We've got a buyer for a beach cleaner: an integrator who sets up robots for single sites, this time a resort that rakes cigarette ends and cans out of dry sand every morning. It's a tracked robot that tows a sifting trailer. He does the mapping and adds his own kit on top, so leave him places to bolt things without drilling, and give the navigation scanner a clear level view all round. About 20 a year, middle of the market: cost counts, but it has to live with salt, sand and hosing down.

Each pass should clean a strip at least 850 mm wide, from the surface down to 40 mm, at 800 m² an hour or better. Keep everything from a cigarette filter up to a 66 mm drinks can, and carry 30 kg of litter and sand, which two people empty without tools. It runs 3 hours on a charge, on 48 V like the site's chargers, and mustn't go flat parked for days without mains. It can pull up to 1,600 N, and hitting something buried at that pull mustn't break it. Keep average ground pressure under 20 kPa. Between plots it does 1.2 m/s and climbs a 1 in 6 ramp, with whatever digs raised at least 80 mm. The shed takes 3.3 m long, 1.4 m wide and 1.2 m high, and the van's lift takes 400 kg. Allow 2 g jolts on the road. People will be about, so anyone on either side, or the attendant at a distance, must be able to stop it at once.

We have a general fabrication and machining shop with coating and some printing, and regular suppliers for castings, mouldings, forgings, electronics and catalogue parts.

# The design

**What the sand asks of the tracks**

I start with grip. I expect the tractor to weigh about 266 kg, and loose sand to return perhaps 0.6 of that as pull: 266 × 9.81 × 0.6 = 1.57 kN. That agrees with the brief's 1,600 N, so I size the drive to slip the tracks and not to stall. Two 150 mm tracks with 651 mm on the ground give 0.195 m². Even if the whole laden train stood on them, about 375 kg, the mean pressure would be 18.8 kPa.

The track's cord runs at a radius of 92 mm on the sprocket. Half of 1,600 N there needs 74 N m a side. A 1.8 kW servo motor through a 7.5:1 worm reducer gives 105 N m continuously and 200 at peak. At 140 rpm, eight teeth of 72 mm pitch make 1.34 m/s.

I consider motors inside the tracks. With brake and encoder the motor is 285 mm long, nearly twice the track's width. Two in line across the hull need 570 mm where 454 is free. So they lie lengthwise, ahead of right-angle reducers, dry inside the hull.

At peak, 2.17 kN of track pull and 1 kN of idler spring act 39 mm outboard of the outer 6206 bearing. With 60 mm between the bearings, that one carries 3.17 × 99/60 = 5.2 kN, against a static rating of about 11 kN. The sprocket hub's key is the tight spot: 200 N m at 15 mm radius over 24 × 3 mm is 185 MPa, acceptable in C45, which yields above 300.

Eight trailing arms carry the road wheels on coil-over dampers. The preload, 450 N at a 71 mm lever, holds 296 N at a wheel 108 mm behind its pivot. The tractor puts 326 N on each, so it rides just off the stops and has about 31 mm of wheel travel. A sprung idler keeps the track taut as the wheels rise.

**Getting litter out of the sand**

I compare a rotating drum with a flat shaken sieve. Only about a quarter of a drum's wall works at once, so 0.48 m² of working area on a drum 0.9 m long needs a diameter of 0.68 m, plus an elevator to fill it. A flat sieve takes sand straight off the blade. I choose three screens, together 966 × 500 mm, rising 12 degrees to the rear. Slots 5 mm wide hold back a cigarette filter.

At 42 mm depth and 0.29 m/s the blade lifts 0.944 × 0.042 × 0.29 = 0.0115 m³/s. The slots have 0.167 m² open, so sand must fall through at 0.07 m/s. Dry sand should; damp sand will not.

A crank of 13 mm radius at 428 rpm throws the sieve 25 mm back and 22 mm up on four leaning rockers. The vertical part alone reaches about 11 mm × 44.8² = 22 m/s², over twice gravity, so litter leaves the screen and lands further back. Saw-tooth riffles stop cans rolling down again. The pivots turn through only some 19 degrees but reverse constantly, so I use sealed ball bearings with their inner rings clamped between shims.

The blade is 4 mm stainless sheet, stiffened by a tube. It hinges near its crest, so the crest stays over the screens at every depth. Two index plungers set the edge 4 mm above the wheels' ground line, or 12, 27 or 42 mm below it. At full depth the blade lies at 30 degrees, so a 1,600 N strike at mid-edge bends it the thin way with 800 N: 190 N m over the roughly 2,000 mm³ of sheet and tube, or about 95 MPa, where 304 yields at about 210. A point strike bends the bare sheet ahead of the tube harder; that is still to be worked out.

**One actuator at the hitch**

For travel I could swing up the blade alone, but the skids that hold its depth run 1 mm above the wheels' ground line and would go on dragging. Instead I hinge the drawbar to the trailer and break it there with a linear actuator. That lifts blade and skids together and also brings the hitch eye to height for coupling. With the blade indexed to its top setting, the edge rises to 106 mm.

Holding the laden trailer when it rocks on its skid toes takes 9.1 kN of the actuator's 10. On a lever of at most 70 mm that is 637 N m, or 1.7 kN at the hitch ball. The 30 × 30 × 3 drawbar in S355 sees about 260 MPa at its root, against a yield of 355; the weld there needs its own sum.

**Sheet, tube and salt**

Twenty a year pays for no moulds or dies. The hull is 3 mm mild steel sheet, laser cut, folded and welded; the trailer frame is sawn tube. Bends need reliefs, and most closed tubes get holes for cavity wax, which sealed rivets then plug. Covers and skins are 5052 sheet, powder coated. Sieve and blade are 304, since sand would strip any paint. Wheels and housings are turned from bar, and the few awkward sensor brackets are printed in PA12.

The deck carries slotted 30 mm profile, so the integrator clamps his kit on with slot nuts. Between the posts none can be slid in once the frame is built, so four spare ones sit there from the start, each held by a screw and washer. The scanner stands on a mast. Its window starts at 994 mm, above the solar panels even when they are swung out level at 988.

I buy motors, reducers, actuator, tracks, dampers, bearings, battery, trailer wheels and all electronics but the two controller boards. The 48 V, 60 Ah pack sits low between the tracks. Both stop buttons and a radio stop's relay lie in series with the contactor's coil. Any of them takes power off tracks, sieve and lift, and the track motors' spring brakes close. CAN links the drives, boards and trailer. One sleeved lead runs along the drawbar and divides there for sieve motor and lift; a sealed conduit joins deck and equipment box.

**Assembly, and getting at the screens**

The welded hull takes its bearing cartridges, then the built-up running gear. Gear motors drop in from above and slide onto their shafts; sprockets and tracks follow with the idlers drawn back. Battery, electrical plates and front plate go in before the cover. In the trailer, the blade goes in from below, then the sieve motor with its crank, the sieve, its rod, the lift and, from the front, the drawbar. Skins, tray and lid follow. For service the trailer's top comes off with its lid, the screens unbolt, and the tray lifts out by a handle at each end.

**Against the brief**

The model that follows doesn't yet have the changes I ask for below, chiefly a longer litter tray and a switch at the blade, and it can't be released until all are in.

- Strip: met, 944 mm between the blade's cheeks. Depth: not shown. The settings go down to 42 mm on level sand, so with only 2 mm to spare, and a hitch 3 mm too high takes that; the float or pitch correction asked for below must hold the depth, to be tested.
- Area: 985 m² an hour at 0.29 m/s; to be tested in real sand.
- Filter to can: the 5 mm slots should hold filters; squashed ones are to be tested. Cans: not shown. With the blade 50 mm deep, only 61 to 72 mm would be free between the sand on it and the rod, motor plate and actuator, and a can would be pressed into loose sand at the worst place. So the settings end at 42 mm: the sand on the blade is 8 mm thinner, which leaves about 61 + 8 = 69 mm for a 66 mm can. That is too close for an estimate, so the gap is to be measured in the model at every crank angle, widened if it falls short, and tested with cans.
- Payload: missed. The tray holds 18 litres to its sill, about 29 kg of dry sand, and cans fill it much sooner. It must reach further back towards the tail plate; how far, and whether litter spreads back there by itself, is to be tested with real litter, and its floor must still clear the ground with the nose lifted. The load then sits further behind the skid toes, so the actuator's hold and the drawbar's 260 MPa must be worked out again. Emptying: met, two people and no tools.
- Supply: met, 48 V. Run time: 2.88 kWh allows 960 W for 3 hours. I estimate 800 W; to be tested.
- Parking: two 20 W panels charge the pack with the isolator off; standby drain to be tested.
- Pull: the drives give 2.28 kN continuously; grip and a full-pull strike through the whole frame are to be tested.
- Ground pressure: met, under 19 kPa. Speed: met, 1.34 m/s.
- Ramp: the drives suffice, as the slope takes 375 × 9.81 × 0.164 = 0.6 kN of their 2.28, and I estimate the hitch clears the foot of a 12.5 degree ramp against 9.5 asked; to be tested.
- Raised edge: met at 106 mm once the blade is indexed back up by hand; missed if it is left at full depth, where it clears about 57 mm at best. The trailer's side sheets beside the tray clear hard ground by only about 20 mm then. A switch at the blade must keep the robot on its plot until the blade is back at its top setting; that costs the attendant a walk at each move, and how its signal reaches the tractor is to be worked out. He must press a stop button and see the sieve at rest before he reaches in for the plungers.
- Shed: met, 2.98 × 1.24 × 1.05 m.
- Mass: my working figure is 300 kg, but adding up the pieces gives nearer 345. Met with either, against 400; weigh the first one.
- Scanner view: met with the panels down. Out level they pass 6 mm under its window, which 1.2 degrees of upward tilt uses up, so the tolerance of their end stops is to be worked out. Drill-free mounting: met, at the deck rails' rear ends and at the four spare slot nuts between the posts. Stops: buttons on both sides and a radio stop, bought with its hand transmitter for the attendant, are provided; stopping distance, and how long the unbraked sieve coasts, to be tested.
- Road jolts, salt and hosing down: to be tested. Cost: not costed.

Three weak spots stay open. The lift has no float, so blade depth follows the tractor's pitch; it must get one, or its control must correct for pitch. With 20 kg of sand aboard I estimate 1,940 N on the sieve motor's shaft, rated 2,000; that calls for a lighter sieve or a motor with a stronger shaft. The seam on the sieve's front bar also sits right at its fatigue limit, so the bar needs more than its 1.5 mm wall and a new sum, and then the sieve gets the first endurance run.

design.py (build123d, millimetres) builds the pieces and their assembly, and ends with product, the parts list, where each made piece names the folder of its shop programs. Its other words: bodies: what moves as one, the first standing still; joins: how the copies of a body hold; joints: a tree, each at 0 in the pose drawn; stops: copies that meet at the end of a range; loops: pins that close a linkage; couples: gears, screws, belts and cables; rolls: how it runs on the floor; springs: their two ends; order: each copy with the way it comes from, and how far; show: about six seconds of the product at work; along: threaded on before the wire is fixed; digs: goes into the ground; carries: the load of its use; yearly: how many are made in a year; spec: the ratings, loads, sizes and flows of such a product; drives: what moves each axis; tools: tool points with their payload; harnesses: wires and cables with their ends, holds and runs, cut to length. Part 1 of 6:

FILE: design.py
"""Tracked beach cleaning robot with a sifting trailer. x is the robot's left, y its rear, z up."""
import math
from collections import defaultdict
from contextlib import contextmanager

from build123d import *


UP, DOWN, FORE, AFT, LEFT, RIGHT = (0, 0, 1), (0, 0, -1), (0, -1, 0), (0, 1, 0), (1, 0, 0), (-1, 0, 0)
SIDES = {"right": -1, "left": 1}
CUT = Mode.SUBTRACT

# Metric threads
PITCH = {3: 0.5, 4: 0.7, 5: 0.8, 6: 1, 8: 1.25, 10: 1.5, 12: 1.75, 16: 2, 20: 2.5}
CLEAR = {3: 3.4, 4: 4.5, 5: 5.5, 6: 6.6, 8: 9, 10: 11}
FLATS = {4: 7, 5: 8, 6: 10, 8: 13, 10: 16, 12: 18, 16: 24, 20: 30}
NUT_H = {5: 4.7, 6: 5.2, 8: 6.8, 10: 8.4}
RIVET_HOLE, RIVET_NUT_HOLE, CLINCH_HOLE = 4.2, 6, {3: 4.2, 4: 5.4, 6: 8.7}
SHOULDER_SCREWS = {10: (8, 13, 6.25, 2.8, 16, 7, 5), 16: (12, 18, 9.4, 4, 24, 11, 8)}  # thread, its length, neck, its length, head, its height, key
SEAL_WASHER_T, DOUBLER_T = 1, 4
LIGHT_WALL = 2  # of the aluminium tubes and the blade's beam
EDGE_BREAK = 0.3  # on the cut edges of sheets, before they are coated

# Hull
HULL_X, HULL_T, HULL_FRONT, HULL_REAR, HULL_TOP = 230, 3, -472, 640, 507.5
HULL_IN = HULL_X - HULL_T
BOW_Z, BOW_TOP, BOW_RIM = 190, 450, 20
KEEL_Y, KEEL_Z = -350, 118
FLOOR_Z = KEEL_Z + HULL_T
LIP_W, LIP_Y, STERN_DECK, BOW_STEP, BOW_DECK = 25, (-375, 575), 90, -387, 35
GASKET_W, GASKET_T = 20, 5  # foam, squeezed by 30%
GASKET_X = HULL_X + LIP_W - GASKET_W
FENDER_T, FENDER_Z, FENDER_FRONT, FENDER_RIM = 2, 389, -466, 29
LEDGE_Y, LEDGE_Z = (-310, 550), 362
DOOR_T, BOW_FRAME_T, DOOR_SEAL_T, DOOR_SLEEVE = 4, 5, 2, 8
DOOR_Y = HULL_FRONT - BOW_FRAME_T - DOOR_SEAL_T - DOOR_T
DOOR_SCREWS = [(x, z) for x in (-220, 220) for z in (202, 438)]
LATCH_Z, LATCH_SCREWS = 352, (-452, -428)
FAN, FAN_AT, FAN_CUT, FAN_SCREWS, FAN_DEPTH = (140, 20), [(s * 148, 378) for s in (-1, 1)], 119, 124, 41  # filter fans on the stern
OUTLET_AT, OUTLET_SLOT, OUTLET_PITCH, OUTLET_SLOTS = (-250, 455), (9, 50), 13, 13  # in the hull's sides, over the fenders

# Cover
COVER_T, COVER_X, COVER_HEM, COVER_REAR, DECK_Z = 2, 325, 393, 650, 513
SHOULDER_Y = (-120, 350)  # where the corner facets run out on the deck's edge
BROW, NOSE, CHEEK_Y, CHIN, CHIN_FOOT = (275, -389), (301, -510, 441), -410, (-484, 420), -476
TAIL_X, TAIL_Z = 235, 457
COVER_SCREWS, COVER_SCREW_Z = (-452, -112, 362), 405
COVER_PLAY, COVER_FLOAT = 1, 1.5  # beside each fender, where its hem springs over three nylon washers, and up and down in its slots
FENDER_X = COVER_X - COVER_T - COVER_PLAY

# Tracks: 150 x 72 x 36 rubber tracks with two rows of guide horns
TRACK_X, TRACK_W, TRACK_LINKS, CARCASS, TREAD, CORD = 337, 150, 36, 10, 15, 8
HORN_H, HORN_X, WINDOW = 17, 18, (20, 38)
SPROCKET, SPROCKET_ROOT, SPROCKET_TIP, SPROCKET_T, SPROCKET_TEETH = (510, 223), 84, 101, 15, 8
IDLER, IDLER_D = (-472, 235), 144
ROLLER, ROLLER_D = (236, 267), 80
WHEEL_D, TYRE_T, WHEEL_W, WHEEL_RIM, WHEEL_DISH = 132, 8, 102, 25, 5
WHEEL_X = TRACK_X - WHEEL_W / 2
WHEEL_BEARING, WHEEL_INSET, WHEEL_SPAN, WHEEL_BORE = (20, 42, 12), 8, 75, 35  # 6004-2RS
WHEEL_SEAL, TYRE_LIP, TYRE_STRETCH = (26, 42, 7), 3, 2  # DIN 3760; each tyre is stretched into a groove between two lips
RECESS_HUB, RECESS_DEPTH, WHEEL_RECESS, IDLER_RECESS = 56, 18, 104, 128  # in the inboard faces
CAP_SEAL = (39, 1.5)  # O-ring
CLIP_GROOVE, CLIP_W = 19, 1.3  # DIN 471 for a 20 shaft

# Suspension
PIVOTS, PIVOT_Z = [-349 + 217 * k for k in range(4)], 137
ARM_AXLE, ARM_EYE, ARM_ANCHOR, ARM_SWING = (108, -46), (55, 45), (-14, 130), 16  # from the pivot
ARM_X, ARM_T, BOSS_L, BOSS_SPIGOT = 272, 10, 70, 30
BUSH = (20, 23, 16.5, 30, 1.5)  # bore, outside, length, flange, flange thickness
SHOCK_L, SHOCK_EYE_W, SHOCK_SEAT, SHOCK_D = math.dist(ARM_EYE, ARM_ANCHOR), 24, 18, 46
SHOCK_X, SHOCK_PIN, SHOCK_SPIGOT, SHOCK_THREAD = 295, 12, 16, (10, 14.5)
UPRIGHTS, UPRIGHT_W, UPRIGHT_T, UPRIGHT_Z = (-128, 341), 30, 30, (158, 385)
UPRIGHT_BOLTS, UPRIGHT_TOP_BOLT, UPRIGHT_RELIEF = (178, 235), 342, 10  # set back beside the track's top run
FORK_RIB, FORK_RIB_Y, FORK_RIB_Z = 15, (-497, -165), [IDLER[1] + s * 40 for s in (-1, 1)]
NOSE_SPACERS = [(-400, z) for z in FORK_RIB_Z]
FRAME_X, FRAME_T, FRAME_Z, FRAME_NOSE, STUD_D, STUD_L = HULL_X + UPRIGHT_T, 8, (110, 291), -524, 16, 30
STUD_THREAD, PIN_TAP = STUD_L - 5, (6, 14)
FRAME_FACE, ARM_FACE = FRAME_X + FRAME_T, ARM_X + ARM_T
SLIDE_Y, SLIDE_H, SLIDE_T, FORK_H, SLIDE_PLAY = (-18, 38), 60, 30, 44, 0.3  # idler block; y counts from its axle
TAKE_UP, RECOIL, DRAW_BACK = 20, 10, 22  # the idler's way forward, back on its spring, and back to fit the track
TENSION_SPRING, TENSION_ROD, TENSION_TAP, NUT_RUN = (19, 28, 74), 175, (10, 15), 44  # the spring as fitted pushes with 1000 N
SEAT_FLANGE, LUG_T, LUG_W, LUG_H = 4, 15, 30, 32
JAM_NUT_Y = IDLER[0] + SLIDE_Y[1] + NUT_RUN
SEAT_Y = JAM_NUT_Y + 5 + NUT_H[10]
LUG_Y = SEAT_Y + SEAT_FLANGE + TENSION_SPRING[2]
SLIDE_STOP = (IDLER[0] + SLIDE_Y[0] - TAKE_UP - 5, IDLER[1] + 29)

# Skirts
SKIRT_X, SKIRT_T, SKIRT_Y, SKIRT_TOP, SKIRT_PAIR = 402, 3, (-366, 504), 258, 18
TAB_T, TAB_REACH, TAB_SINK = 6, (28, 14), 13.44  # countersink for ISO 10642 M6
TABS = [(PIVOTS[1], 1), (PIVOTS[3], -1)]  # the pivot that carries it, and the way it points
STAY_T, STAY_W, STAY_REACH, STAY_FOOT = 6, 30, 71, (22, 38)
STAYS = [(-198, 226, -1), (367, 216, 1)]

# Final drives
DRIVE_BEARING, DRIVE_SPAN, DRIVE_SEAL = (30, 62, 16), 60, (45, 62, 7)  # 6206; DIN 3760 AS
HOUSING_D, HOUSING_FLANGE, HOUSING_PILOT, HOUSING_SPIGOT, HOUSING_PCD, HOUSING_L = 76, 120, 70, 8, 100, 86
HUB_PILOT, HUB_PCD, HUB_FLANGE, HUB_L, HUB_LAND, HUB_WASHER_T = 50, 70, 90, 50, 11, 5
HOUSING_SEAL, HOUSING_GROOVE = (80, 2), (3, 1.55)  # O-ring, and the width and depth of its groove
LOCKING_WASHER = (10.7, 16.6, 2)
HUB_X = HULL_X + DRIVE_SPAN + DRIVE_BEARING[2]
KEY, KEY_DEPTH, KEYS = (8, 7), 4, [(-85, 50), (104, 32)]  # DIN 6885 A; middle and length along the shaft
KEYSEAT_W = KEY[0] - 0.02  # P9
KEYWAY_DEPTH, SHAFT_TAP = 3.3, (10, 24)
REDUCER_X, REDUCER_BORE, WORM_RISE, WORM_FACE, DRIVE_RATIO = 145, 25, 63, 110, 7.5  # size 63 worm reducer
MOTOR_W, MOTOR_PILOT, MOTOR_PCD, MOTOR_FLANGE, MOTOR_SHAFT = 130, 110, 145, 14, 22  # 130 servo frame
MOTOR_L, BRAKE_L, ENCODER_L, ENCODER_D, MOTOR_BOX = 200, 50, 35, 86, (-180, -135)

# Electrics in the hull
BATTERY, BATTERY_Y = (300, 390, 200), -135
STRAP_Y, STRAP_T, STRAP_W, STRAP_FOOT, STRAP_GAP, PAD_T, CHOCK = (-250, -20), 2, 40, 30, 3, 4, 12
STRAP_BOLT_X = BATTERY[0] / 2 + 1 + STRAP_FOOT / 2
PLATE_T, PLATE_X, PLATE_SCREW_X = 4, 222, 212
PLATE_Z = LEDGE_Z + PLATE_T
DRIVE_PLATE_Y, CONTROL_PLATE_Y, PLATE_EDGE = (-300, 75), (300, 545), 15
SERVO, SERVO_AT = (110, 160, 50), [(s * 125, -30) for s in (-1, 1)]
CONTACTOR, CONTACTOR_AT = (50, 66, 72), (0, -60)
MINUS_POST, MINUS_POST_AT = (30, 30, 50), (0, 20)
TRAILER_FUSE, TRAILER_FUSE_AT = (24, 44, 28), (0, -135)
CAMERA_HUB, CAMERA_HUB_AT = (130, 70, 30), (0, -240)
CONVERTER, CONVERTER_AT = (75, 120, 35), (-140, 450)
BOARD, BOARD_HOLES, BOARD_AT, STANDOFF_L = (150, 100, 1.6), (140, 90), (20, 470), 12
DRIVE_UNITS = [*(("Servo drive", SERVO, at) for at in SERVO_AT), ("Contactor", CONTACTOR, CONTACTOR_AT), ("Minus post", MINUS_POST, MINUS_POST_AT),
               ("Trailer fuse", TRAILER_FUSE, TRAILER_FUSE_AT), ("Camera hub", CAMERA_HUB, CAMERA_HUB_AT)]
CHARGE_AT, TRAILER_SOCKET_AT, PANEL_HOLE = (50, 300), (45, 420), 22.3
CHARGE_DEPTH, M12_SOCKET = 28, (22, 14)  # behind and before the wall's face
ISOLATOR_AT, ISOLATOR_BOSS, ISOLATOR_SCREWS, ISOLATOR_STUD = (-25, 300), (50, 36), 54, 13
DECK_SOCKET, DECK_SOCKET_AT, DECK_SOCKET_SCREWS, DECK_SOCKET_DEPTH = (60, 34), (-10, 604), 76, 22
TIE_MOUNT_H, PHASE_PITCH, PHASE_RISE = 5, 14, (18, 90)  # motor terminals: above the drive's base, and above the motor's axis

# Nose fittings
HOOD_AT, HOOD_D, HOOD_FLANGE, HOOD_SCREWS, HEADLAMP_D = (169, 372), 72, 82, 66, 44
HEADLAMP_DEPTH, DRIVE_CAMERA_DEPTH = 38, 36
SENSOR_ARM_AT, SENSOR_ARM_W, SENSOR_ARM_T, SENSOR_ARM_H = (143, 314), 52, 8, 60
SENSOR_AT, SENSOR_TOE, SENSOR = (20, -125), 22, (52, 50, 36)  # from the arm's root
SENSOR_ARM_SCREWS, SENSOR_LEAD_Z, SENSOR_SCREWS = [(x, z) for x in (-15, 15) for z in (-14, -48)], -26, 32
WINDOW_Z, WINDOW_FRAME, WINDOW_SCREWS, WINDOW_CUT, DRIVE_CAMERA_SCREWS = 264, (136, 102, 14), (124, 88), (64, 56), 80
MOUNT_Z, MOUNT_D, MOUNT_PCD, MOUNT_TONGUE, MOUNT_LINK_T = 364, 88, 56, 12, 4
MOUNT_PIVOTS, STEREO, STEREO_AT = [(-543, 378), (-533, 332)], (91, 18, 28), (-580, 349)
STEREO_GROMMET, SENSOR_GROMMETS, GROMMET_HOLE = (85, 335), [(s * SENSOR_ARM_AT[0], SENSOR_ARM_AT[1] + SENSOR_LEAD_Z) for s in (-1, 1)], 16
CRADLE_T, WASHER_T, LAMP_BRACKET_T = 8, 1.6, 3
TRIPOD = (6.35, 1.27)  # the 1/4-20 UNC camera thread of ISO 1222
LAMP, LAMP_FOOT_Y, LAMP_EAR, LAMP_LUG, LAMP_RISE, LAMP_GROMMET = 110, -432, 22, 36, 67, (50, -335)

# Deck frame: 30 x 30 profile with one 8 mm slot
PROFILE, SLOT_W, SLOT_LIP, SLOT_DEPTH = 30, 8.2, 2.2, 9
RAIL_X, RAIL_Y, RAIL_SCREWS = 213, (-171, 411), (-110, 120, 350)
POSTS_Y, FRONT_BAR_Y = (6, 283), -128
DECK_PLATE_T = 1
DECK_TOP = DECK_Z + DECK_PLATE_T
RAIL_TOP = DECK_TOP + PROFILE
TEE_T, TEE_SCREWS = 5, [(0, -31), (0, 31), (-40, 0)]
SPARE_NUTS_Y = [95, 195]  # in each rail between the posts, for the integrator's kit
POST_W, POST_DEEP, POST_T, POST_X, POST_TOP = 27.2, 25, 2, 202, 965
PANEL_PIVOT, PANEL_LEAN, PANEL_ARM, PANEL_PIN_HOLE = (217, 952), 3, 20, 6.2
DISC_STACK = (6.2, 18, 3.6)  # as fitted it presses the friction washers with 1400 N
PANEL, PANEL_Y, PANEL_DROP, PANEL_BACK, PANEL_SCREWS = (535, 287, 25), 132, 8, 11, (-26, -283)

# Equipment box
BOX_X, BOX_T, BOX_Z, BOX_TOP, BOX_REAR = 176, 2, RAIL_TOP + 15, 760, 345
BOX_BROW, BOX_KNEE, BOX_CHIN = -100, (-123, 611), -106
BOX_RIM, BOX_SCREWS, BOX_SCREW_Z, BUFFER_X = 28, (-40, 325), 575, 130
BOX_GAP, BOX_SEAL_T, BOX_SEAL_W = 2, 3, 14  # foam between hood and tray, squeezed by a third
BOX_TRAY_X, BOX_TRAY_TOP, BOX_FLANGE_Y = BOX_X - BOX_T - BOX_GAP, BOX_TOP - BOX_T - BOX_GAP, BOX_REAR - 2 * BOX_T - BOX_SEAL_W
VENT, VENT_T, VENT_AT, VENT_RIVETS = (224, 150), 1.5, (138, 638), [(y, z) for y in (-102, 102) for z in (-5, 65)]
VENT_CUT, VENT_CUT_Z = (180, 66), 670
BEACON_AT, BEACON_D, BEACON_SCREWS, AERIALS_AT, PUCK_AT = (-28, 686), 122, 90, [(95, 713), (148, 713)], (135, 648)
COMPUTER, COMPUTER_AT = (150, 110, 55), (-75, 190)
MODEM, MODEM_AT = (100, 70, 30), (95, 70)
REGULATOR, REGULATOR_AT = (100, 70, 35), (-85, 60)
RECEIVER, RECEIVER_AT = (70, 60, 30), (105, -45)  # of the radio stop
BOX_UNITS = [("Computer", COMPUTER, COMPUTER_AT), ("Modem", MODEM, MODEM_AT), ("Solar regulator", REGULATOR, REGULATOR_AT), ("Stop receiver", RECEIVER, RECEIVER_AT)]
BOX_BOARD_AT = (88, 210)
FLOOR_GROMMETS, LIDAR_SOCKET_AT, BOX_GLAND, BIG_GROMMET_HOLE = [(20, -45), (-85, -45)], (-60, 666), (10, 620), 20
STOP_AT, STOP_CASE, STOP_SCREWS, STOP_GLAND = (100, 435, 720), (68, 53), [(s * 27, s * 20) for s in (-1, 1)], (15, 20)  # stop stations
STOP_BRACKET_T, STOP_BRACKET_SCREWS = 4, [(x, STOP_AT[2] + z) for x in (-78, 78) for z in (-22, 22)]
STOP_GROMMETS = [(s * (STOP_AT[0] + STOP_GLAND[0]), STOP_AT[2]) for s in (-1, 1)]
MAST_Y, MAST_W, MAST_SPAN, CLEVIS_D, CLEVIS_T, CLEVIS_PCD = 132, 20, 118, 90, 6, 70
CLEVIS_BOSS, CLEVIS_H, CLEVIS_PIN, CLEVIS_FLATS, CLEVIS_ROOT, CLEVIS_SLOT = 38, 33, 22, 30, 10, MAST_W + 0.3
LIDAR, LIDAR_SHIFT, LIDAR_FOOT, LIDAR_PLUG = 106, 16, 16, (100, 12, -45)

# Hitch
HITCH_Y, HITCH_Z, HITCH_BALL, HITCH_GAP, HITCH_PIN, TOW_T = 780, 160, 48, 51, 16, 6
HITCH_SEAT, HITCH_PIN_L, HITCH_CLIP_AT = HITCH_Z - HITCH_BALL / 2, 75, 67
HITCH_RANGE = {"yaw": 60, "pitch": 24, "roll": 20}
TOW_BOLTS, STERN_BEAM = [(60 * k - 90, HITCH_Z) for k in range(4)], (60, 12)
YAW_STOP, YAW_STOP_AT = (10, 30, 120), 160  # flat bar, and its middle along the drawbar
HITCH_THREAD, PLUG_L, DRAWBAR_FRONT = 20, 30, 78
DRAWBAR_L, DRAWBAR_SLOPE = 376, 8.5  # it falls to its pivot at work and rises as much when lifted, so the eye keeps room to tilt on a ramp

# Trailer: y counts from the hitch
TRAILER_YAW = 5.5
TUBE, TUBE_WALL, HEAVY_WALL, SKIN = 30, 1.5, 3, 2
TRAILER_X, TRAILER_Y, TRAILER_TOP = 530, (400, 1550), 248
INSIDE_X, UNDER_RAIL = TRAILER_X - TUBE, TRAILER_TOP - TUBE
LEG_Y = (415, 995, 1535)
ROOF_Y, TAIL_LOW, HINGE_TUBE_H = (LEG_Y[0], 626), 45, 15
SKID_W, SKID_T, SKID_Y, SKID_Z, SKID_TOE = 38, 5, (394, 1016), 1, (26, 20)  # they carry the nose and so keep the blade's depth
LEG_FOOT = SKID_Z + SKID_T
RAIL_RIVETS = [sum(TRAILER_Y) / 2 + 100 * (k - 5.5) for k in range(12)]
LEG_RIVETS, CROSS_RIVETS = (35, 83, 131, 179), (-353, -100, 100, 353)
TOP_SCREW_X, TOP_SCREWS_Y = 512, (452, 779)
PEAK_X, PEAK_Y, PEAK_LIP = 432, 355, 32
SILL_Z, SILL_H, SILL_VENTS = 115, 20, (-325, -200)
SHELF_W, SHELF_T, SHELF_SLOPE = 45, 3, 25  # it rises with the blade, so the throat widens behind the sill
HINGE_X, HINGE_Y, HINGE_RISE, HINGE_W, HINGE_T, HINGE_HOLES = 331, 1111, 6, 68, 4, (22, 16)
HINGE_TUBE_Y = HINGE_Y - HINGE_HOLES[1]
HANDLE_SPAN, HANDLE_H, HANDLE_D, LID_HANDLE, TRAY_HANDLE = 146, 50, 14, (352, 1512), (515, 1228)
AXLE_D = 20
AXLE_Y, TYRE_D, TYRE_W, TYRE_HUB, TYRE_GAP = 1425, 220, 65, 75, 10  # 2.50-4 wheel

# Lift: an actuator breaks the drawbar at its pivot, which raises the blade and the skids by 100
# Lifting takes 2.7 kN; 9.1 kN are held when the stern dips and the laden trailer rocks on the toes of its skids.
LIFT_ARM, LIFT_X, LIFT_L, LIFT_SLOPE, LIFT_RANGE = 70, 128, 245, 6, (-8, 27)
LIFT_GEARBOX, LIFT_MOTOR, LIFT_MOTOR_X, LIFT_TUBE, LIFT_ROD_D = (22, 82), (63, 178), -70, (48, 210), 28  # from and to; diameter and end, from the case's pin
LIFT_PIN_HOLE, LIFT_EYE_W, LIFT_FORK, LIFT_LUG_T = 12.3, 20, 21, 8
LIFT_CHEEKS = (LIFT_X - LIFT_FORK / 2 - LIFT_LUG_T, LIFT_X + LIFT_FORK / 2)
KING_X, KING_T, TRUNNION_TAP, DRAWBAR_BUSH = {-1: 97, 1: 165}, 10, (12, 22), (16, 18, 12, 24, 1)
TRUNNION_X = {s: x - 2 for s, x in KING_X.items()}
TRUNNION_SHOULDER, TRUNNION_PILOT, TRUNNION_LEAD_IN = (16, 30), 14, 0.5  # each pivot screw's shoulder stands so deep in an H7 pilot, and seats on its floor

# Blade
BLADE_TIP, BLADE_SLOPE, BLADE_L, BLADE_T, BLADE_X, BLADE_BEVEL, BLADE_LAND = (432, 4), 15, 215, 4, 476, 25, 1
BLADE_EYE, BLADE_BEAM, BLADE_BEAM_AT, GUIDE_X, GUIDE_T = (200, 24), 25, 118, BLADE_X + 1, 10
INDEX_R, INDEX_FROM, INDEX_STEP, INDEX_HOLES = 160, 130, 5, 4  # about the blade's pivot: the edge runs 0, 12, 27 or 42 deep, which leaves a can room under the rod
BLADE_SWING, BLADE_STOP_R, BLADE_STOP_AT, BLADE_HOLE = INDEX_STEP * (INDEX_HOLES - 1), 115, 145, 10.3
PLUNGER_THREAD, PLUNGER_L, PLUNGER_PIN, PLUNGER_BOSS = (16, 1.5), 26, 8, 25

# Sieve and tray
# The rockers throw the sieve 25 back and 22 up at 428 rpm: litter climbs the screens, and the riffles keep cans from rolling back.
SIEVE_AT, SIEVE_SLOPE, SIEVE_L, SIEVE_X, SIEVE_SIDE_T, SIEVE_SIDE_H = (602, 13), 12, 500, 483, 5, 48
SIEVE_BAR, SIEVE_WALL, SIEVE_BAY, SCREEN_W, SCREEN_T, SCREEN_LIP, SCREEN_SLOT, SCREEN_BOLT_X = 20, 1.5, 180, 322, 1.5, 12, 5, 85
SIEVE_BARS = [SIEVE_BAY * (k + 0.5) for k in range(3)]
RIFFLES_X, RIFFLE_Y, RIFFLE_PITCH, RIFFLE_TEETH, RIFFLE_H = (-125, -45, 45, 125), 58, 54, 8, (3, 18)
ROCKER_TOPS, ROCKER_Z, ROCKER, ROCKER_BEARING, ROCKER_SHIM = (664, 880), 196, (53, -85), (10, 26, 8), (10.1, 14, 2)  # 6000-2RS; the shims clear its seals
ROCKER_T, ROCKER_LUG_T, ROCKER_SHOULDER, SIEVE_BOSS = ROCKER_BEARING[2], 15, (10, 16), (16, 18)
ROCKER_PILOT, ROCKER_LEAD_IN = 6, 0.3  # the pilot bore is deeper than the shoulder reaches, so the head clamps the inner ring
ROCKER_X = INSIDE_X - ROCKER_SHIM[2] - ROCKER_T / 2
SIEVE_BOSS_X = ROCKER_X - ROCKER_T / 2 - ROCKER_SHIM[2]
ROCKER_SEAT = ROCKER_BEARING[1] - 0.012  # N7
ROCKER_FEET = [(y + ROCKER[0], ROCKER_Z + ROCKER[1]) for y in ROCKER_TOPS]
CRANK, CRANK_R, CRANK_D, CRANK_L, CRANK_X, CRANK_BORE, ROD_L, ROD_SPACER = (494, 190), 13, 48, 52, -14, 20, 220, 2
CRANK_KEYWAY, CRANK_RELIEF = (6, CRANK_BORE / 2 + 2.8, 30), 7  # DIN 6885: width, reach from the axis and length; it runs out in a cross hole
CRANK_BORE_L, CRANK_DRILLED, CRANK_TAP, CRANK_SET_SCREW = 35, (18, 36), 15, 16  # the bore is blind, as the crank pin stands partly before it
ROD_PIN, ROD_END_W, ROD_END_L, ROD_END_TAP = 12, 16, 50, 22  # ISO 12240-4 K
SHAKER_X, SHAKER_PLATE_T, SHAKER_PILOT, SHAKER_PCD, SHAKER_L, SHAKER_SHAFT_L = -72, 10, 60, 70, 200, 40  # the face of a size 80 planetary gearbox
GUARD_R, GUARD_SCREWS = 33, [(-48, z) for z in (-12, 22)]  # from the crank's axis
SIEVE_PIN_Y = CRANK[0] - CRANK_R + ROD_L
BRIDGE_W, BRIDGE_H, BRIDGE_Y = 100, 30, SIEVE_PIN_Y + 72
SIEVE_WAIST, SIEVE_UNDERCUT = 235, 20  # where a side's edge rises from its wall, along the screens, and how far it runs under the bridge
SIEVE_WINDOW, SIEVE_WINDOW_AT = (46, 68, 20), (760, 130)  # in each side, above its wall
SIEVE_LUG_T, SIEVE_LUG_ARM, SIEVE_LUG_SEAM = 4, 10, (25, 90)  # the seams run from and to so far behind the bridge's front wall
ROD_FORK = (CRANK_X, CRANK_X + ROD_END_W + 2 * ROD_SPACER)  # the inner faces of the sieve's two lugs
TRAY_Y, TRAY_Z, TRAY_SILL, TRAY_BACK, TRAY_PLAY = (1124, 1370), 20, 96, 150, 1.2
TRAY_X = INSIDE_X - TRAY_PLAY
APRON, APRON_X = ((1088, 111), (1122, 98)), 490  # the screens end over it at every angle of the crank, short of the tray
HANDLE_PLATE, HANDLE_SINK, TRAY_STOP = (26, 190, 4), 11.2, (8, 12, 20)  # countersink for ISO 10642 M5
TRAY_EAR_Z = TRAILER_TOP + HANDLE_PLATE[2]


# ---------------------------------------------------------------- features

def spot(at, way=UP, x=None):
    """The place at a point, with its z along way."""
    return Plane(origin=at, x_dir=x or (AFT if abs(Vector(way).X) > 0.9 else LEFT), z_dir=way).location


def ring(pcd, count, start=0):
    return [swung((pcd / 2, 0), start + 360 * k / count) for k in range(count)]


def grid(w, h, at=(0, 0)):
    return [(at[0] + i * w / 2, at[1] + j * h / 2) for i in (-1, 1) for j in (-1, 1)]


def swung(point, angle):
    c, s = math.cos(math.radians(angle)), math.sin(math.radians(angle))
    return point[0] * c - point[1] * s, point[0] * s + point[1] * c


def outline(points, plane=Plane.XY):
    """A sketch through corners (u, v), or (u, v, radius) where they are rounded."""
    runs = []
    for before, here, after in zip([points[-1], *points], points, [*points[1:], points[0]]):
        p = Vector(*here[:2])
        if len(here) > 2 and here[2]:
            a, b = (Vector(*before[:2]) - p).normalized(), (Vector(*after[:2]) - p).normalized()
            half, r = math.acos(a.dot(b)) / 2, here[2]
            runs.append([p + a * (r / math.tan(half)), p + (a + b).normalized() * (r / math.sin(half) - r), p + b * (r / math.tan(half))])
        else:
            runs.append([p])
    edges = []
    for run, following in zip(runs, [*runs[1:], runs[0]]):
        if len(run) > 1:
            edges.append(Edge.make_three_point_arc(*run))
        if (following[0] - run[-1]).length > 1e-6:
            edges.append(Edge.make_line(run[-1], following[0]))
    return plane * Face(Wire(edges))


def oblong(w, h, r=0, at=(0, 0), plane=Plane.XY):
    return outline([(at[0] + i * w / 2, at[1] + j * h / 2, r) for i, j in ((-1, -1), (1, -1), (1, 1), (-1, 1))], plane)


def taut(circles):
    """The arcs and straights of a band drawn anticlockwise round circles (u, v, radius)."""
    leaves = [math.atan2(b[1] - a[1], b[0] - a[0]) - math.acos((a[2] - b[2]) / math.dist(a[:2], b[:2])) for a, b in zip(circles, [*circles[1:], circles[0]])]

    def on(circle, angle):
        return Vector(circle[0] + circle[2] * math.cos(angle), circle[1] + circle[2] * math.sin(angle))

    edges = []
    for k, circle in enumerate(circles):
        start, wrap = leaves[k - 1], (leaves[k] - leaves[k - 1]) % math.tau
        edges.append(Edge.make_three_point_arc(*(on(circle, start + wrap * f) for f in (0, 0.5, 1))))
        edges.append(Edge.make_line(on(circle, leaves[k]), on(circles[(k + 1) % len(circles)], leaves[k])))
    return edges


def lobed(circles, plane=Plane.XY):
    return plane * Face(Wire(taut(circles)))


def slot(a, b, width, plane=Plane.XY):
    return lobed([(*a, width / 2), (*b, width / 2)], plane)


def chamfered(profile):
    """A lathe profile of (diameter, z) or (diameter, z, chamfer) as plain (radius, z) corners."""
    corners = []
    for before, here, after in zip([profile[-1], *profile], profile, [*profile[1:], profile[0]]):
        p = Vector(here[0] / 2, here[1])
        ends = [p + (Vector(q[0] / 2, q[1]) - p).normalized() * here[2] for q in (before, after)] if len(here) > 2 else [p]
        corners += [(q.X, q.Y) for q in ends]
    return corners


def turned(profile):
    return outline(chamfered(profile), Plane.XZ)


def sleeve(bore, outside, length, z=0):
    return turned([(bore, z), (outside, z), (outside, z + length), (bore, z + length)])


def strip(path, t, plane=Plane.XY):
    """The section of a sheet that lies left of a path, bent with an inside radius of one thickness."""
    path = [Vector(*p) for p in path]
    normals = [Vector(a.Y - b.Y, b.X - a.X).normalized() for a, b in zip(path, path[1:])]
    near, far = [], []
    for p, a, b in zip(path, [normals[0], *normals], [*normals, normals[-1]]):
        turn, q = a.cross(b).Z, p + (a + b) * (t / (1 + a.dot(b)))
        radii = (0, 0) if abs(turn) < 1e-9 else (2 * t, t) if turn > 0 else (t, 2 * t)
        near.append((p.X, p.Y, radii[0]))
        far.append((q.X, q.Y, radii[1]))
    return outline(near + far[::-1], plane)


def block(xs, ys, zs, r=0, mode=Mode.ADD):
    """A box between limits, or centred where one size is given; r rounds its upright edges."""
    (x0, x1), (y0, y1), (z0, z1) = (sorted(v) if isinstance(v, (tuple, list)) else (-v / 2, v / 2) for v in (xs, ys, zs))
    extrude(oblong(x1 - x0, y1 - y0, r, ((x0 + x1) / 2, (y0 + y1) / 2), Plane.XY.offset(z0)), z1 - z0, UP, mode=mode)


def pegs(d, length, points=((0, 0),), way=UP, mode=Mode.ADD):
    add([Solid.make_cylinder(d / 2, length, Plane(origin=Vector(p), z_dir=way)) for p in points], mode=mode)


def holes(d, depth, points=((0, 0),), way=UP):
    pegs(d, depth, points, way, CUT)


def tapping(d, depth):
    """The profile of a blind tapped hole that runs down from z = 0, with the drill's overrun and point."""
    core, drilled = d - PITCH[d], depth + 3 * PITCH[d]
    return [(d, 0), (d, -depth), (core, -depth), (core, -drilled), (0, -drilled - 0.3 * core), (0, 0)]


def blind_taps(d, depth, points, out=UP):
    tool = Solid.revolve(turned(tapping(d, depth)), 360, Axis.Z)
    add([spot(p, out) * tool for p in points], mode=CUT)


def folded(t, out, *panels):
    """A folded sheet from the corners of its panels on one face, which looks along out on the first panel.
    Each further panel is bent along its first edge; panels that meet elsewhere leave a seam for welding."""
    panels = [[Vector(p) for p in panel] for panel in panels]
    whole = [Face(Wire.make_polygon(panel)) for panel in panels]
    faces, normals, bends = list(whole), [Vector(out).normalized()], []

    def inward(k, a, b):
        u = whole[k].normal_at().cross(b - a).normalized()
        return u if whole[k].is_inside((a + b) / 2 + u * 0.5, 1e-3) else -u

    def trim(k, a, b, u, depth, over):
        e = (b - a).normalized() * over
        band = Face(Wire.make_polygon([a - e - u * t, b + e - u * t, b + e + u * depth, a - e + u * depth]))
        faces[k] = max(faces[k].cut(band).faces(), key=lambda f: f.area)

    def relieve(k, centre, r):
        faces[k] = max(faces[k].cut(Face(Wire.make_circle(r, Plane(origin=centre, z_dir=normals[k])))).faces(), key=lambda f: f.area)

    for k, (a, b, *_) in enumerate(panels[1:], 1):
        parent = next(j for j in range(k) if all(whole[j].distance_to(p) < 1e-3 for p in (a, b)))
        u, v, e = inward(parent, a, b), inward(k, a, b), (b - a).normalized()
        angle, axis, convex = math.acos(-u.dot(v)), v.cross(u).normalized(), v.dot(normals[parent]) < 0
        normals.append(normals[parent].rotate(Axis((0, 0, 0), axis), math.degrees(angle)))
        setback = (2 * t if convex else t) * math.tan(angle / 2)
        trim(parent, a, b, u, setback, t)
        trim(k, a, b, v, setback, t)
        for end, way in ((a, -e), (b, e)):
            if whole[parent].is_inside(end + way * 3 * t + u * 0.01, 1e-3):
                trim(parent, end, end + way * 1.5 * t, u, setback + t, 0)  # relief where a flange ends inside the blank
        bends.append((parent, k, a, b, u, v, angle, axis, convex, setback))
    for n, (parent, k, a, b, u, *_, setback) in enumerate(bends):
        for other, j, c, d, w, *_, other_setback in bends[:n]:
            for corner in (p for p in (a, b) for q in (c, d) if other == parent and (p - q).length < 1e-3):
                cos = u.dot(w)
                if cos < 0.9:
                    relieve(parent, corner + (u * (setback - cos * other_setback) + w * (other_setback - cos * setback)) / (1 - cos * cos), 1.5 * t)
                else:
                    for panel in (parent, k, j):
                        relieve(panel, corner, 2.5 * t)
    for k, panel in enumerate(panels):
        for a, b in zip(panel, [*panel[1:], panel[0]]):
            for j in range(len(panels)):
                if j != k and not any({j, k} == set(bend[:2]) for bend in bends) and whole[j].distance_to((a + b) / 2) < 1e-3:
                    trim(k, a, b, inward(k, a, b), t * math.tan(math.acos(normals[k].dot(normals[j])) / 2) + 0.15, t)
    solids = [Solid.extrude(face, normal * -t) for face, normal in zip(faces, normals)]
    for parent, k, a, b, u, v, angle, axis, convex, setback in bends:
        e, n, spans = (b - a).normalized(), normals[parent], [(0, (b - a).length)]
        for face, way in ((faces[parent], u), (faces[k], v)):
            along = [(Vector(p) - a).dot(e) for edge in face.edges() if all(abs((edge @ f - a).dot(way) - setback) < 1e-4 for f in (0, 0.5, 1)) for p in edge.vertices()]
            spans.append((min(along), max(along)))
        p, q = (a + u * setback + e * s for s in (max(s[0] for s in spans), min(s[1] for s in spans)))
        section = Face(Wire.make_polygon([p, q, q - n * t, p - n * t]))
        solids.append(Solid.revolve(section, math.degrees(angle), Axis(p + n * (-2 * t if convex else t), axis)))
    return solids[0].fuse(*solids[1:], tol=1e-4).clean()


def square_tube(size, wall, length, rolled=True):
    """A length of square tube along z, from z = 0; rolled tube has round corners, extruded tube sharp ones."""
    block(size, size, (0, length), 2 * wall * rolled)
    block(size - 2 * wall, size - 2 * wall, (0, length), wall * rolled, CUT)


def feet(size, at=(0, 0)):
    """The two fixing holes in the base flange of an electrical unit."""
    return [(at[0] + s * (size[0] / 2 + 6), at[1]) for s in (-1, 1)]


def plate_screws(span):
    return [(s * PLATE_SCREW_X, y) for s in (-1, 1) for y in (span[0] + PLATE_EDGE, span[1] - PLATE_EDGE)]


def pair(y, z):
    return [(y + s * SKIRT_PAIR / 2, z) for s in (-1, 1)]


# ---------------------------------------------------------------- slanted places

NOSE_SLOPE = math.degrees(math.atan2(DECK_Z - NOSE[2], BROW[1] - NOSE[1]))
LAMP_FOOT = Pos(0, LAMP_FOOT_Y, DECK_Z - (BROW[1] - LAMP_FOOT_Y) * math.tan(math.radians(NOSE_SLOPE))) * Rot(NOSE_SLOPE, 0, 0)
LAMP_PIVOT = (LAMP_FOOT * Pos(0, 0, LAMP_EAR)).position
BOX_RAKE = (BOX_BROW - BOX_KNEE[0]) / (BOX_TOP - BOX_KNEE[1])
BOX_FACE = Vector(0, -1, BOX_RAKE).normalized()
CHIN_LEAN = math.atan2(BOX_CHIN - BOX_KNEE[0], BOX_KNEE[1] - BOX_Z)
BOX_FRONT = BOX_CHIN + (BOX_T + BOX_GAP) / math.cos(CHIN_LEAN)
TRAILER = Pos(0, HITCH_Y, 0) * Rot(0, 0, TRAILER_YAW)
DRAWBAR_PLACE = Pos(0, 0, HITCH_Z) * Rot(-DRAWBAR_SLOPE, 0, 0)
LIFT_PIVOT = tuple((DRAWBAR_PLACE * Pos(0, DRAWBAR_L)).position)[1:]
LIFT_PLACE = DRAWBAR_PLACE * Pos(LIFT_X, DRAWBAR_L, LIFT_ARM) * Rot(DRAWBAR_SLOPE + LIFT_SLOPE - 90, 0, 0)
LIFT_PINS, LIFT_WAY = [tuple((LIFT_PLACE * Pos(0, 0, z)).position)[1:] for z in (0, LIFT_L)], Plane(LIFT_PLACE).z_dir
BLADE_PLACE = Pos(0, *BLADE_TIP) * Rot(BLADE_SLOPE, 0, 0)
BLADE_PIVOT = tuple((BLADE_PLACE * Pos(0, *BLADE_EYE)).position)[1:]
SIEVE_PLACE = Pos(0, *SIEVE_AT) * Rot(SIEVE_SLOPE, 0, 0)
CAP_POCKETS, CAP_POCKET = ring(30, 6), (8, 3)
HOUSING_BOLTS = ring(HOUSING_PCD, 6, 30)
FRAME_BOLTS, SHORT_FRAME_BOLTS = [(y, z) for y in UPRIGHTS for z in UPRIGHT_BOLTS], [(y, UPRIGHT_TOP_BOLT) for y in UPRIGHTS] + NOSE_SPACERS
DECK_SOCKET_HOLES = [(DECK_SOCKET_AT[0] + s * DECK_SOCKET_SCREWS / 2, DECK_SOCKET_AT[1]) for s in (-1, 1)]
DECK_SOCKET_CUT = (DECK_SOCKET_SCREWS + 18, DECK_SOCKET[1] + 14, 4)
SHOCK_STROKE = SHOCK_L - math.dist(swung(ARM_EYE, ARM_SWING), ARM_ANCHOR)
SKIRT_SCREWS = [p for y, way in TABS for p in pair(y + way * TAB_REACH[0], PIVOT_Z + TAB_REACH[1])] + [p for y, z, way in STAYS for p in pair(y + way * STAY_REACH, z)]
HINGE_FIXINGS = [s * HINGE_X + k * HINGE_HOLES[0] for s in (-1, 1) for k in (-1, 1)]
SIDE_RIVETS = [(y, TRAILER_TOP - TUBE / 2) for y in RAIL_RIVETS] + [(y, z) for y in LEG_Y for z in LEG_RIVETS if y != LEG_Y[2] or z > TAIL_LOW]
TOP_SCREWS, HINGE_SCREWS = [(s * TOP_SCREW_X, y) for s in (-1, 1) for y in TOP_SCREWS_Y], [(x, HINGE_TUBE_Y) for x in HINGE_FIXINGS]
TAIL_RIVETS = [(x, z) for x in CROSS_RIVETS for z in (TAIL_LOW + TUBE / 2, TRAILER_TOP - TUBE / 2)]
SCREEN_BOLTS = [(s * SCREEN_BOLT_X, y) for s in (-1, 1) for y in SIEVE_BARS]
FAN_FIXINGS = [p for at in FAN_AT for p in grid(FAN_SCREWS, FAN_SCREWS, at)]


def on_box_face(x, z):
    return Vector(x, BOX_BROW - (BOX_TOP - z) * BOX_RAKE, z)


def about(centre, r, angle):
    u, v = swung((r, 0), angle)
    return centre[0] + u, centre[1] + v


# ---------------------------------------------------------------- hull and cover

def make_left_hull_side():
    x, (y0, y1) = HULL_IN, LIP_Y
    wall = [(HULL_FRONT, BOW_Z), (KEEL_Y, KEEL_Z), (HULL_REAR, KEEL_Z), (HULL_REAR, HULL_TOP), (BOW_STEP, HULL_TOP), (HULL_FRONT, BOW_TOP)]
    with BuildPart() as side:
        add(folded(HULL_T, RIGHT, [(x, *p) for p in wall], [(x, y0, HULL_TOP), (x, y1, HULL_TOP), (HULL_X + LIP_W, y1, HULL_TOP), (HULL_X + LIP_W, y0, HULL_TOP)]))
        holes(HOUSING_PILOT + 0.4, HULL_T, [(x, *SPROCKET)], LEFT)
        holes(CLEAR[8], HULL_T, [(x, SPROCKET[0] + u, SPROCKET[1] + v) for u, v in HOUSING_BOLTS], LEFT)
        holes(CLEAR[8], HULL_T, [(x, *at) for at in FRAME_BOLTS + SHORT_FRAME_BOLTS], LEFT)
        holes(CLINCH_HOLE[4], HULL_T, [(x, y, LATCH_Z) for y in LATCH_SCREWS], LEFT)
        with BuildSketch(Plane.YZ.offset(x)), Locations(OUTLET_AT), GridLocations(OUTLET_PITCH, 0, OUTLET_SLOTS, 1):
            SlotOverall(*OUTLET_SLOT[::-1], rotation=90)
        extrude(amount=HULL_T, mode=CUT)
    return side.part


def make_right_hull_side():
    return mirror(make_left_hull_side(), Plane.YZ)


def make_belly():
    """Bow, floor, stern wall and stern deck in one sheet"""
    path = [(HULL_FRONT, BOW_Z), (KEEL_Y, KEEL_Z), (HULL_REAR, KEEL_Z), (HULL_REAR, HULL_TOP), (HULL_REAR - STERN_DECK, HULL_TOP)]
    with BuildPart() as belly:
        extrude(strip(path, HULL_T, Plane.YZ), HULL_IN, both=True)
        holes(CLEAR[10], HULL_T, [(x, HULL_REAR, z) for x, z in TOW_BOLTS], FORE)
        holes(PANEL_HOLE, HULL_T, [(x, HULL_REAR, z) for x, z in (CHARGE_AT, TRAILER_SOCKET_AT)], FORE)
        holes(FAN_CUT, HULL_T, [(x, HULL_REAR, z) for x, z in FAN_AT], FORE)
        holes(ISOLATOR_BOSS[0] + 0.5, HULL_T, [(ISOLATOR_AT[0], HULL_REAR, ISOLATOR_AT[1])], FORE)
        holes(CLINCH_HOLE[4], HULL_T, [(x, HULL_REAR, z) for x, z in grid(ISOLATOR_SCREWS, ISOLATOR_SCREWS, ISOLATOR_AT) + FAN_FIXINGS], FORE)
        extrude(oblong(DECK_SOCKET[0] + 1, DECK_SOCKET[1] + 1, 2, DECK_SOCKET_AT, Plane.XY.offset(HULL_TOP)), HULL_T, DOWN, mode=CUT)
        holes(CLINCH_HOLE[4], HULL_T, [(*at, HULL_TOP) for at in DECK_SOCKET_HOLES], DOWN)
    return belly.part


def make_bow_deck():
    """Closes the hull under the cover's nose"""
    path = [(BOW_STEP + BOW_DECK, HULL_TOP), (BOW_STEP, HULL_TOP), (BOW_STEP, BOW_TOP), (HULL_FRONT, BOW_TOP)]
    with BuildPart() as deck:
        extrude(strip(path, HULL_T, Plane.YZ), HULL_IN, both=True)
    return deck.part


def bow_ring(t, hole):
    middle, height = (0, (BOW_Z + BOW_TOP) / 2), BOW_TOP - BOW_Z
    with BuildPart() as rim:
        extrude(oblong(2 * HULL_X, height, 2, middle), t)
        extrude(oblong(2 * (HULL_X - BOW_RIM), height - 2 * BOW_RIM, 8, middle), t, mode=CUT)
        holes(hole, t, DOOR_SCREWS)
    return rim.part


def make_bow_frame():
    return bow_ring(BOW_FRAME_T, 5)


def make_bow_gasket():
    return bow_ring(1.5 * DOOR_SEAL_T, DOOR_SLEEVE)  # squeezed by a third, down to four sleeves


def make_front_plate():
    with BuildPart() as plate:
        extrude(oblong(2 * HULL_X, BOW_TOP - BOW_Z, 3, (0, (BOW_Z + BOW_TOP) / 2)), DOOR_T)
        extrude(oblong(*WINDOW_CUT, 3, (0, WINDOW_Z)), DOOR_T, mode=CUT)
        holes(CLEAR[5], DOOR_T, DOOR_SCREWS)
        holes(4, DOOR_T, grid(*WINDOW_SCREWS, (0, WINDOW_Z)) + [(u, MOUNT_Z + v) for u, v in ring(MOUNT_PCD, 3, 90)])
        holes(GROMMET_HOLE, DOOR_T, [STEREO_GROMMET, *SENSOR_GROMMETS])
        for s in (-1, 1):
            hood, arm = (s * HOOD_AT[0], HOOD_AT[1]), (s * SENSOR_ARM_AT[0], SENSOR_ARM_AT[1])
            holes(HEADLAMP_D + 0.5, DOOR_T, [hood])
            holes(4, DOOR_T, grid(HOOD_SCREWS, HOOD_SCREWS, hood) + [(arm[0] + u, arm[1] + v) for u, v in SENSOR_ARM_SCREWS])
            holes(CLEAR[4], DOOR_T, [(s * DRIVE_CAMERA_SCREWS / 2, WINDOW_Z)])
    return plate.part

def make_left_fender():
    x0, x1, y0, y1, z, rim = HULL_X, FENDER_X, FENDER_FRONT, HULL_REAR, FENDER_Z, FENDER_Z + FENDER_RIM
    with BuildPart() as fender:
        add(folded(FENDER_T, DOWN, [(x0, y0, z), (x1, y0, z), (x1, y1, z), (x0, y1, z)],
                   [(x1, y0, z), (x1, y1, z), (x1, y1, rim), (x1, y0, rim)],
                   *([(x0, y, z), (x1, y, z), (x1, y, rim), (x1 - 35, y, BOW_TOP), (x0, y, BOW_TOP)] for y in (y0, y1))))
        holes(CLINCH_HOLE[6], FENDER_T, [(x1, y, COVER_SCREW_Z) for y in COVER_SCREWS], RIGHT)
    return fender.part


def make_right_fender():
    return mirror(make_left_fender(), Plane.YZ)


def make_ledge():
    """Flat bar that carries the two electrical plates"""
    with BuildPart() as ledge:
        block(2 * (HULL_IN - PLATE_SCREW_X), LEDGE_Y, (-5, 0))
        holes(5, 5, {(0, y) for span in (DRIVE_PLATE_Y, CONTROL_PLATE_Y) for _, y in plate_screws(span)}, DOWN)
    return ledge.part


def gasket_strip(length):
    with BuildPart() as gasket:
        block(GASKET_W, length, (0, GASKET_T))
    return gasket.part


def make_deck_gasket():
    return gasket_strip(LIP_Y[1] - LIP_Y[0])


def make_cross_gasket():
    return gasket_strip(2 * GASKET_X)


def make_cover():
    facet = Vector(BROW[0] - COVER_X, BROW[1] - SHOULDER_Y[0], 0).cross(Vector(NOSE) - Vector(COVER_X, SHOULDER_Y[0], DECK_Z))
    cheek_z = DECK_Z - facet.Y / facet.Z * (CHEEK_Y - SHOULDER_Y[0])
    deck, flanges = [], []
    for s in (-1, 1):
        x = s * COVER_X
        front, rear = ((x, y, DECK_Z) for y in SHOULDER_Y)
        brow, nose, cheek, chin = (s * BROW[0], BROW[1], DECK_Z), (s * NOSE[0], *NOSE[1:]), (x, CHEEK_Y, cheek_z), (x, *CHIN)
        tail, heel = (s * TAIL_X, COVER_REAR, DECK_Z), (x, COVER_REAR, TAIL_Z)
        deck += [brow, front, rear, tail][::s]
        flanges += [[front, rear, heel, (x, COVER_REAR, COVER_HEM), (x, CHIN_FOOT, COVER_HEM), chin, cheek],
                    [front, brow, nose, cheek], [rear, tail, heel], [cheek, chin, nose]]
    nose = [(-BROW[0], BROW[1], DECK_Z), (*BROW, DECK_Z), NOSE, (-NOSE[0], *NOSE[1:])]
    stern = [(x, COVER_REAR, z) for x, z in ((-TAIL_X, DECK_Z), (TAIL_X, DECK_Z), (COVER_X, TAIL_Z), (-COVER_X, TAIL_Z))]
    with BuildPart() as cover:
        add(folded(COVER_T, UP, deck, *flanges, nose, stern))  # the corner seams, drawn open, are welded tight and dressed
        for s in (-1, 1):
            extrude([slot((y, COVER_SCREW_Z - COVER_FLOAT), (y, COVER_SCREW_Z + COVER_FLOAT), CLEAR[6], Plane.YZ.offset(s * COVER_X)) for y in COVER_SCREWS],
                    COVER_T, (-s, 0, 0), mode=CUT)
        holes(CLEAR[6], COVER_T, [(s * RAIL_X, y, DECK_Z) for s in (-1, 1) for y in RAIL_SCREWS], DOWN)
        holes(GROMMET_HOLE, COVER_T, [(*LAMP_GROMMET, DECK_Z)], DOWN)
        holes(CLEAR[8], COVER_T, [LAMP_FOOT.position], -Plane(LAMP_FOOT).z_dir)
        extrude(oblong(*DECK_SOCKET_CUT, DECK_SOCKET_AT, Plane.XY.offset(DECK_Z)), COVER_T, DOWN, mode=CUT)
    return cover.part


def make_deck_plate():
    """Lies on the cover under the deck frame, back to the cover's rear edge."""
    with BuildPart() as plate:
        block(2 * RAIL_X + PROFILE + 2, (RAIL_Y[0], COVER_REAR - 2 * COVER_T), (0, DECK_PLATE_T), 2)
        holes(CLEAR[6], DECK_PLATE_T, [(s * RAIL_X, y) for s in (-1, 1) for y in RAIL_SCREWS])
        extrude(oblong(*DECK_SOCKET_CUT, DECK_SOCKET_AT), DECK_PLATE_T, mode=CUT)
    return plate.part


def make_battery_strap():
    x, h = BATTERY[0] / 2 + 1, BATTERY[2] + STRAP_GAP - CHOCK
    with BuildPart() as strap:
        extrude(strip([(-x - STRAP_FOOT, 0), (-x, 0), (-x, h), (x, h), (x, 0), (x + STRAP_FOOT, 0)], STRAP_T, Plane.XZ), STRAP_W / 2, both=True)
        holes(CLEAR[8], STRAP_T, [(s * STRAP_BOLT_X, 0) for s in (-1, 1)])
    return strap.part


def make_strap_pad():
    """Welded to the floor, so that no bolt passes the belly."""
    with BuildPart() as pad:
        block(STRAP_FOOT, STRAP_W, (0, CHOCK))
        holes(8, CHOCK)
    return pad.part


def make_battery_chock():
    with BuildPart() as chock:
        block(60, CHOCK, (0, CHOCK))
    return chock.part


def make_battery_pad():
    with BuildPart() as pad:
        block(60, STRAP_W, (0, PAD_T))
    return pad.part


def make_drive_plate():
    with BuildPart() as plate:
        block(2 * PLATE_X, DRIVE_PLATE_Y, (0, PLATE_T), 5)
        holes(CLEAR[5], PLATE_T, plate_screws(DRIVE_PLATE_Y))
        holes(4, PLATE_T, [p for _, size, at in DRIVE_UNITS for p in feet(size, at)])
    return plate.part


def make_control_plate():
    with BuildPart() as plate:
        block(2 * PLATE_X, CONTROL_PLATE_Y, (0, PLATE_T), 5)
        holes(CLEAR[5], PLATE_T, plate_screws(CONTROL_PLATE_Y))
        holes(4, PLATE_T, feet(CONVERTER, CONVERTER_AT))
        holes(CLINCH_HOLE[3], PLATE_T, grid(*BOARD_HOLES, BOARD_AT))
    return plate.part


def make_controller_board():
    with BuildPart() as board:
        block(*BOARD[:2], (0, BOARD[2]))
        holes(3.2, BOARD[2], grid(*BOARD_HOLES))
    return board.part


def make_tow_plate():
    with BuildPart() as plate:
        extrude(oblong(220, 72, 8), TOW_T)
        holes(CLEAR[10], TOW_T, [(x, z - HITCH_Z) for x, z in TOW_BOLTS])
    return plate.part


def make_tow_cheek():
    """Its wings carry the yaw stops, and stay out of the drawbar's way as it pitches."""
    def beside_drawbar(off, along):
        return swung((TUBE / 2 + YAW_STOP[0] + off, along), -HITCH_RANGE["yaw"])

    root, tip, nose = HULL_REAR + TOW_T - HITCH_Y, YAW_STOP_AT + YAW_STOP[1] / 2, 24
    half = [(105, root), (*beside_drawbar(30, tip), 10), beside_drawbar(0, tip), (*beside_drawbar(0, 35), 5), (nose, 0), (nose, nose, nose - 1)]
    with BuildPart() as cheek:
        extrude(outline(half + [(-u, *rest) for u, *rest in half[::-1]]), TOW_T)
        holes(HITCH_PIN + 0.5, TOW_T)
        holes(60, TOW_T, [(s * 66, -68) for s in (-1, 1)])  # sand falls through
    return cheek.part


def make_yaw_stop():
    with BuildPart() as stop:
        block(*YAW_STOP)
    return stop.part


def make_stern_beam():
    """Leads the tow bracket's load from the stern wall to both sides"""
    with BuildPart() as beam:
        block(2 * HULL_IN, STERN_BEAM[0], (0, STERN_BEAM[1]))
        holes(10, STERN_BEAM[1], [(x, 0) for x, _ in TOW_BOLTS])
    return beam.part


# ---------------------------------------------------------------- running gear

def make_upright():
    with BuildPart() as upright:
        block(UPRIGHT_W, UPRIGHT_Z, (0, UPRIGHT_T))
        block(UPRIGHT_W, (FRAME_Z[1], UPRIGHT_Z[1]), (UPRIGHT_T - UPRIGHT_RELIEF, UPRIGHT_T), mode=CUT)
        holes(CLEAR[8], UPRIGHT_T, [(0, z) for z in UPRIGHT_BOLTS])
        holes(8, UPRIGHT_T, [(0, UPRIGHT_TOP_BOLT)])
    return upright.part


def make_track_frame():
    (low, high), z, tail, prong, fork_end = FRAME_Z, IDLER[1], SPROCKET[0] + 68, 42, IDLER[0] + SLIDE_Y[1] + DRAW_BACK
    edge = [(FRAME_NOSE, z - prong, 12), (FORK_RIB_Y[0], z - prong - 7, 30), (IDLER[0] + 24, z - prong - 8, 30), (PIVOTS[0] - 15, low, 30), (SPROCKET[0] - 80, low, 60),
            (tail, SPROCKET[1] - 45, 50), (tail, high, 65), (IDLER[0], high, 60), (FRAME_NOSE, z + prong, 12)]
    with BuildPart() as frame:
        extrude(outline(edge), FRAME_T)
        block((FRAME_NOSE - 5, fork_end + 5), (z - FORK_H / 2, z + FORK_H / 2), (0, FRAME_T), 5, CUT)
        block((IDLER[0], fork_end + TENSION_ROD - TENSION_TAP[1] + 3), (z - LUG_H / 2, z + LUG_H / 2), (0, FRAME_T), 10, CUT)
        for y in (-6, 157):
            extrude(oblong(110, 56, 20, (y, 211)), FRAME_T, mode=CUT)  # sand falls through
        extrude([oblong(76, 56, 20, (406, 162)), oblong(76, 32, 15, (406, 256))], FRAME_T, mode=CUT)
        holes(HOUSING_D + 0.4, FRAME_T, [SPROCKET])
        holes(CLEAR[8], FRAME_T, [(SPROCKET[0] + u, SPROCKET[1] + v) for u, v in HOUSING_BOLTS])
        holes(STUD_D + 0.2, FRAME_T, [(y, PIVOT_Z) for y in PIVOTS] + [ROLLER])
        holes(SHOCK_SPIGOT, FRAME_T, [(y + ARM_ANCHOR[0], PIVOT_Z + ARM_ANCHOR[1]) for y in PIVOTS])
        holes(8, FRAME_T, FRAME_BOLTS)
        holes(CLEAR[6], FRAME_T, [(y + way * u, z) for y, z, way in STAYS for u in STAY_FOOT])
        holes(6, FRAME_T, [SLIDE_STOP])
    return frame.part


def clip_groove(d, z):
    return [(d, z), (CLIP_GROOVE, z), (CLIP_GROOVE, z + CLIP_W), (d, z + CLIP_W)]


def journal(start):
    """Collar for the seal, g6 seat for two 6004 bearings and circlip groove of a wheel axle: the wheel slides off by hand."""
    d, shoulder, end = WHEEL_BEARING[0] - 0.01, start + WHEEL_INSET, start + WHEEL_SPAN + WHEEL_BEARING[2]
    return [(WHEEL_SEAL[0], 0, 0.5), (WHEEL_SEAL[0], shoulder, 1), (d, shoulder), *clip_groove(d, end), (d, end + 3.5, 0.5), (0, end + 3.5)]


def spool(d, waist, dish, lip=0):
    """A wheel with a groove for the guide horns, a dished face and a press seat at each end; lips hold its tyres."""
    seat, deep = WHEEL_BEARING[1] - 0.02, WHEEL_INSET + WHEEL_BEARING[2]  # N7; collar and circlip keep the rings on their shoulders
    floor, far, top, edge = WHEEL_W - WHEEL_DISH, WHEEL_W - WHEEL_RIM, d + 2 * lip, 0.5 if lip else 1

    def bed(z):
        return [(top, z + lip), (d, z + lip), (d, z + WHEEL_RIM - lip), (top, z + WHEEL_RIM - lip)] if lip else []

    return [(seat, 0, 0.5), (top, 0, edge), *bed(0), (top, WHEEL_RIM), (waist, WHEEL_RIM), (waist, far), (top, far), *bed(far), (top, WHEEL_W, edge),
            (dish + 6, WHEEL_W), (dish, floor), (seat, floor, 0.5), (seat, WHEEL_SPAN), (WHEEL_BORE, WHEEL_SPAN), (WHEEL_BORE, deep), (seat, deep)]


def damper_pin(plate, face):
    """Spigot for welding, stand-off, seat for a damper's eye, and thread."""
    seat, end, d = SHOCK_X - face, SHOCK_X - face + SHOCK_EYE_W, SHOCK_THREAD[0]
    return [(0, -plate), (SHOCK_SPIGOT - 0.2, -plate, 1), (SHOCK_SPIGOT - 0.2, 0), (22, 0), (22, seat, 1), (SHOCK_PIN - 0.05, seat), (SHOCK_PIN - 0.05, end), (d, end), (d, end + 16, 1), (0, end + 16)]


def sprocket_hub(stock=0):
    """Seal land and bore keep stock for grinding, which follows the land's hardening."""
    land, bore = DRIVE_SEAL[0] + stock, DRIVE_BEARING[0] + 0.04 - stock
    return [(bore, 0, 0.5), (land, 0, 2.5), (land, HUB_LAND), (HUB_FLANGE, HUB_LAND, 0.5), (HUB_FLANGE, HUB_SEAT, 0.5), (HUB_PILOT - 0.3, HUB_SEAT), (HUB_PILOT - 0.3, HUB_L, 1), (bore, HUB_L, 0.5)]


STUD = [(0, -STUD_L), (STUD_D, -STUD_L, 1.3), (STUD_D, 0)]
PIN_D, PIN_L, PIN_COLLAR = BUSH[0] - 0.05, SKIRT_X - TAB_T - FRAME_FACE, ARM_X - BUSH[4] - FRAME_FACE
PIN_CLIP = PIN_COLLAR + BOSS_L + 2 * BUSH[4] + 0.3
HUB_SEAT = TRACK_X - SPROCKET_T / 2 - HUB_X
SHAFT_END = HUB_X + HUB_L - 1 - HULL_X
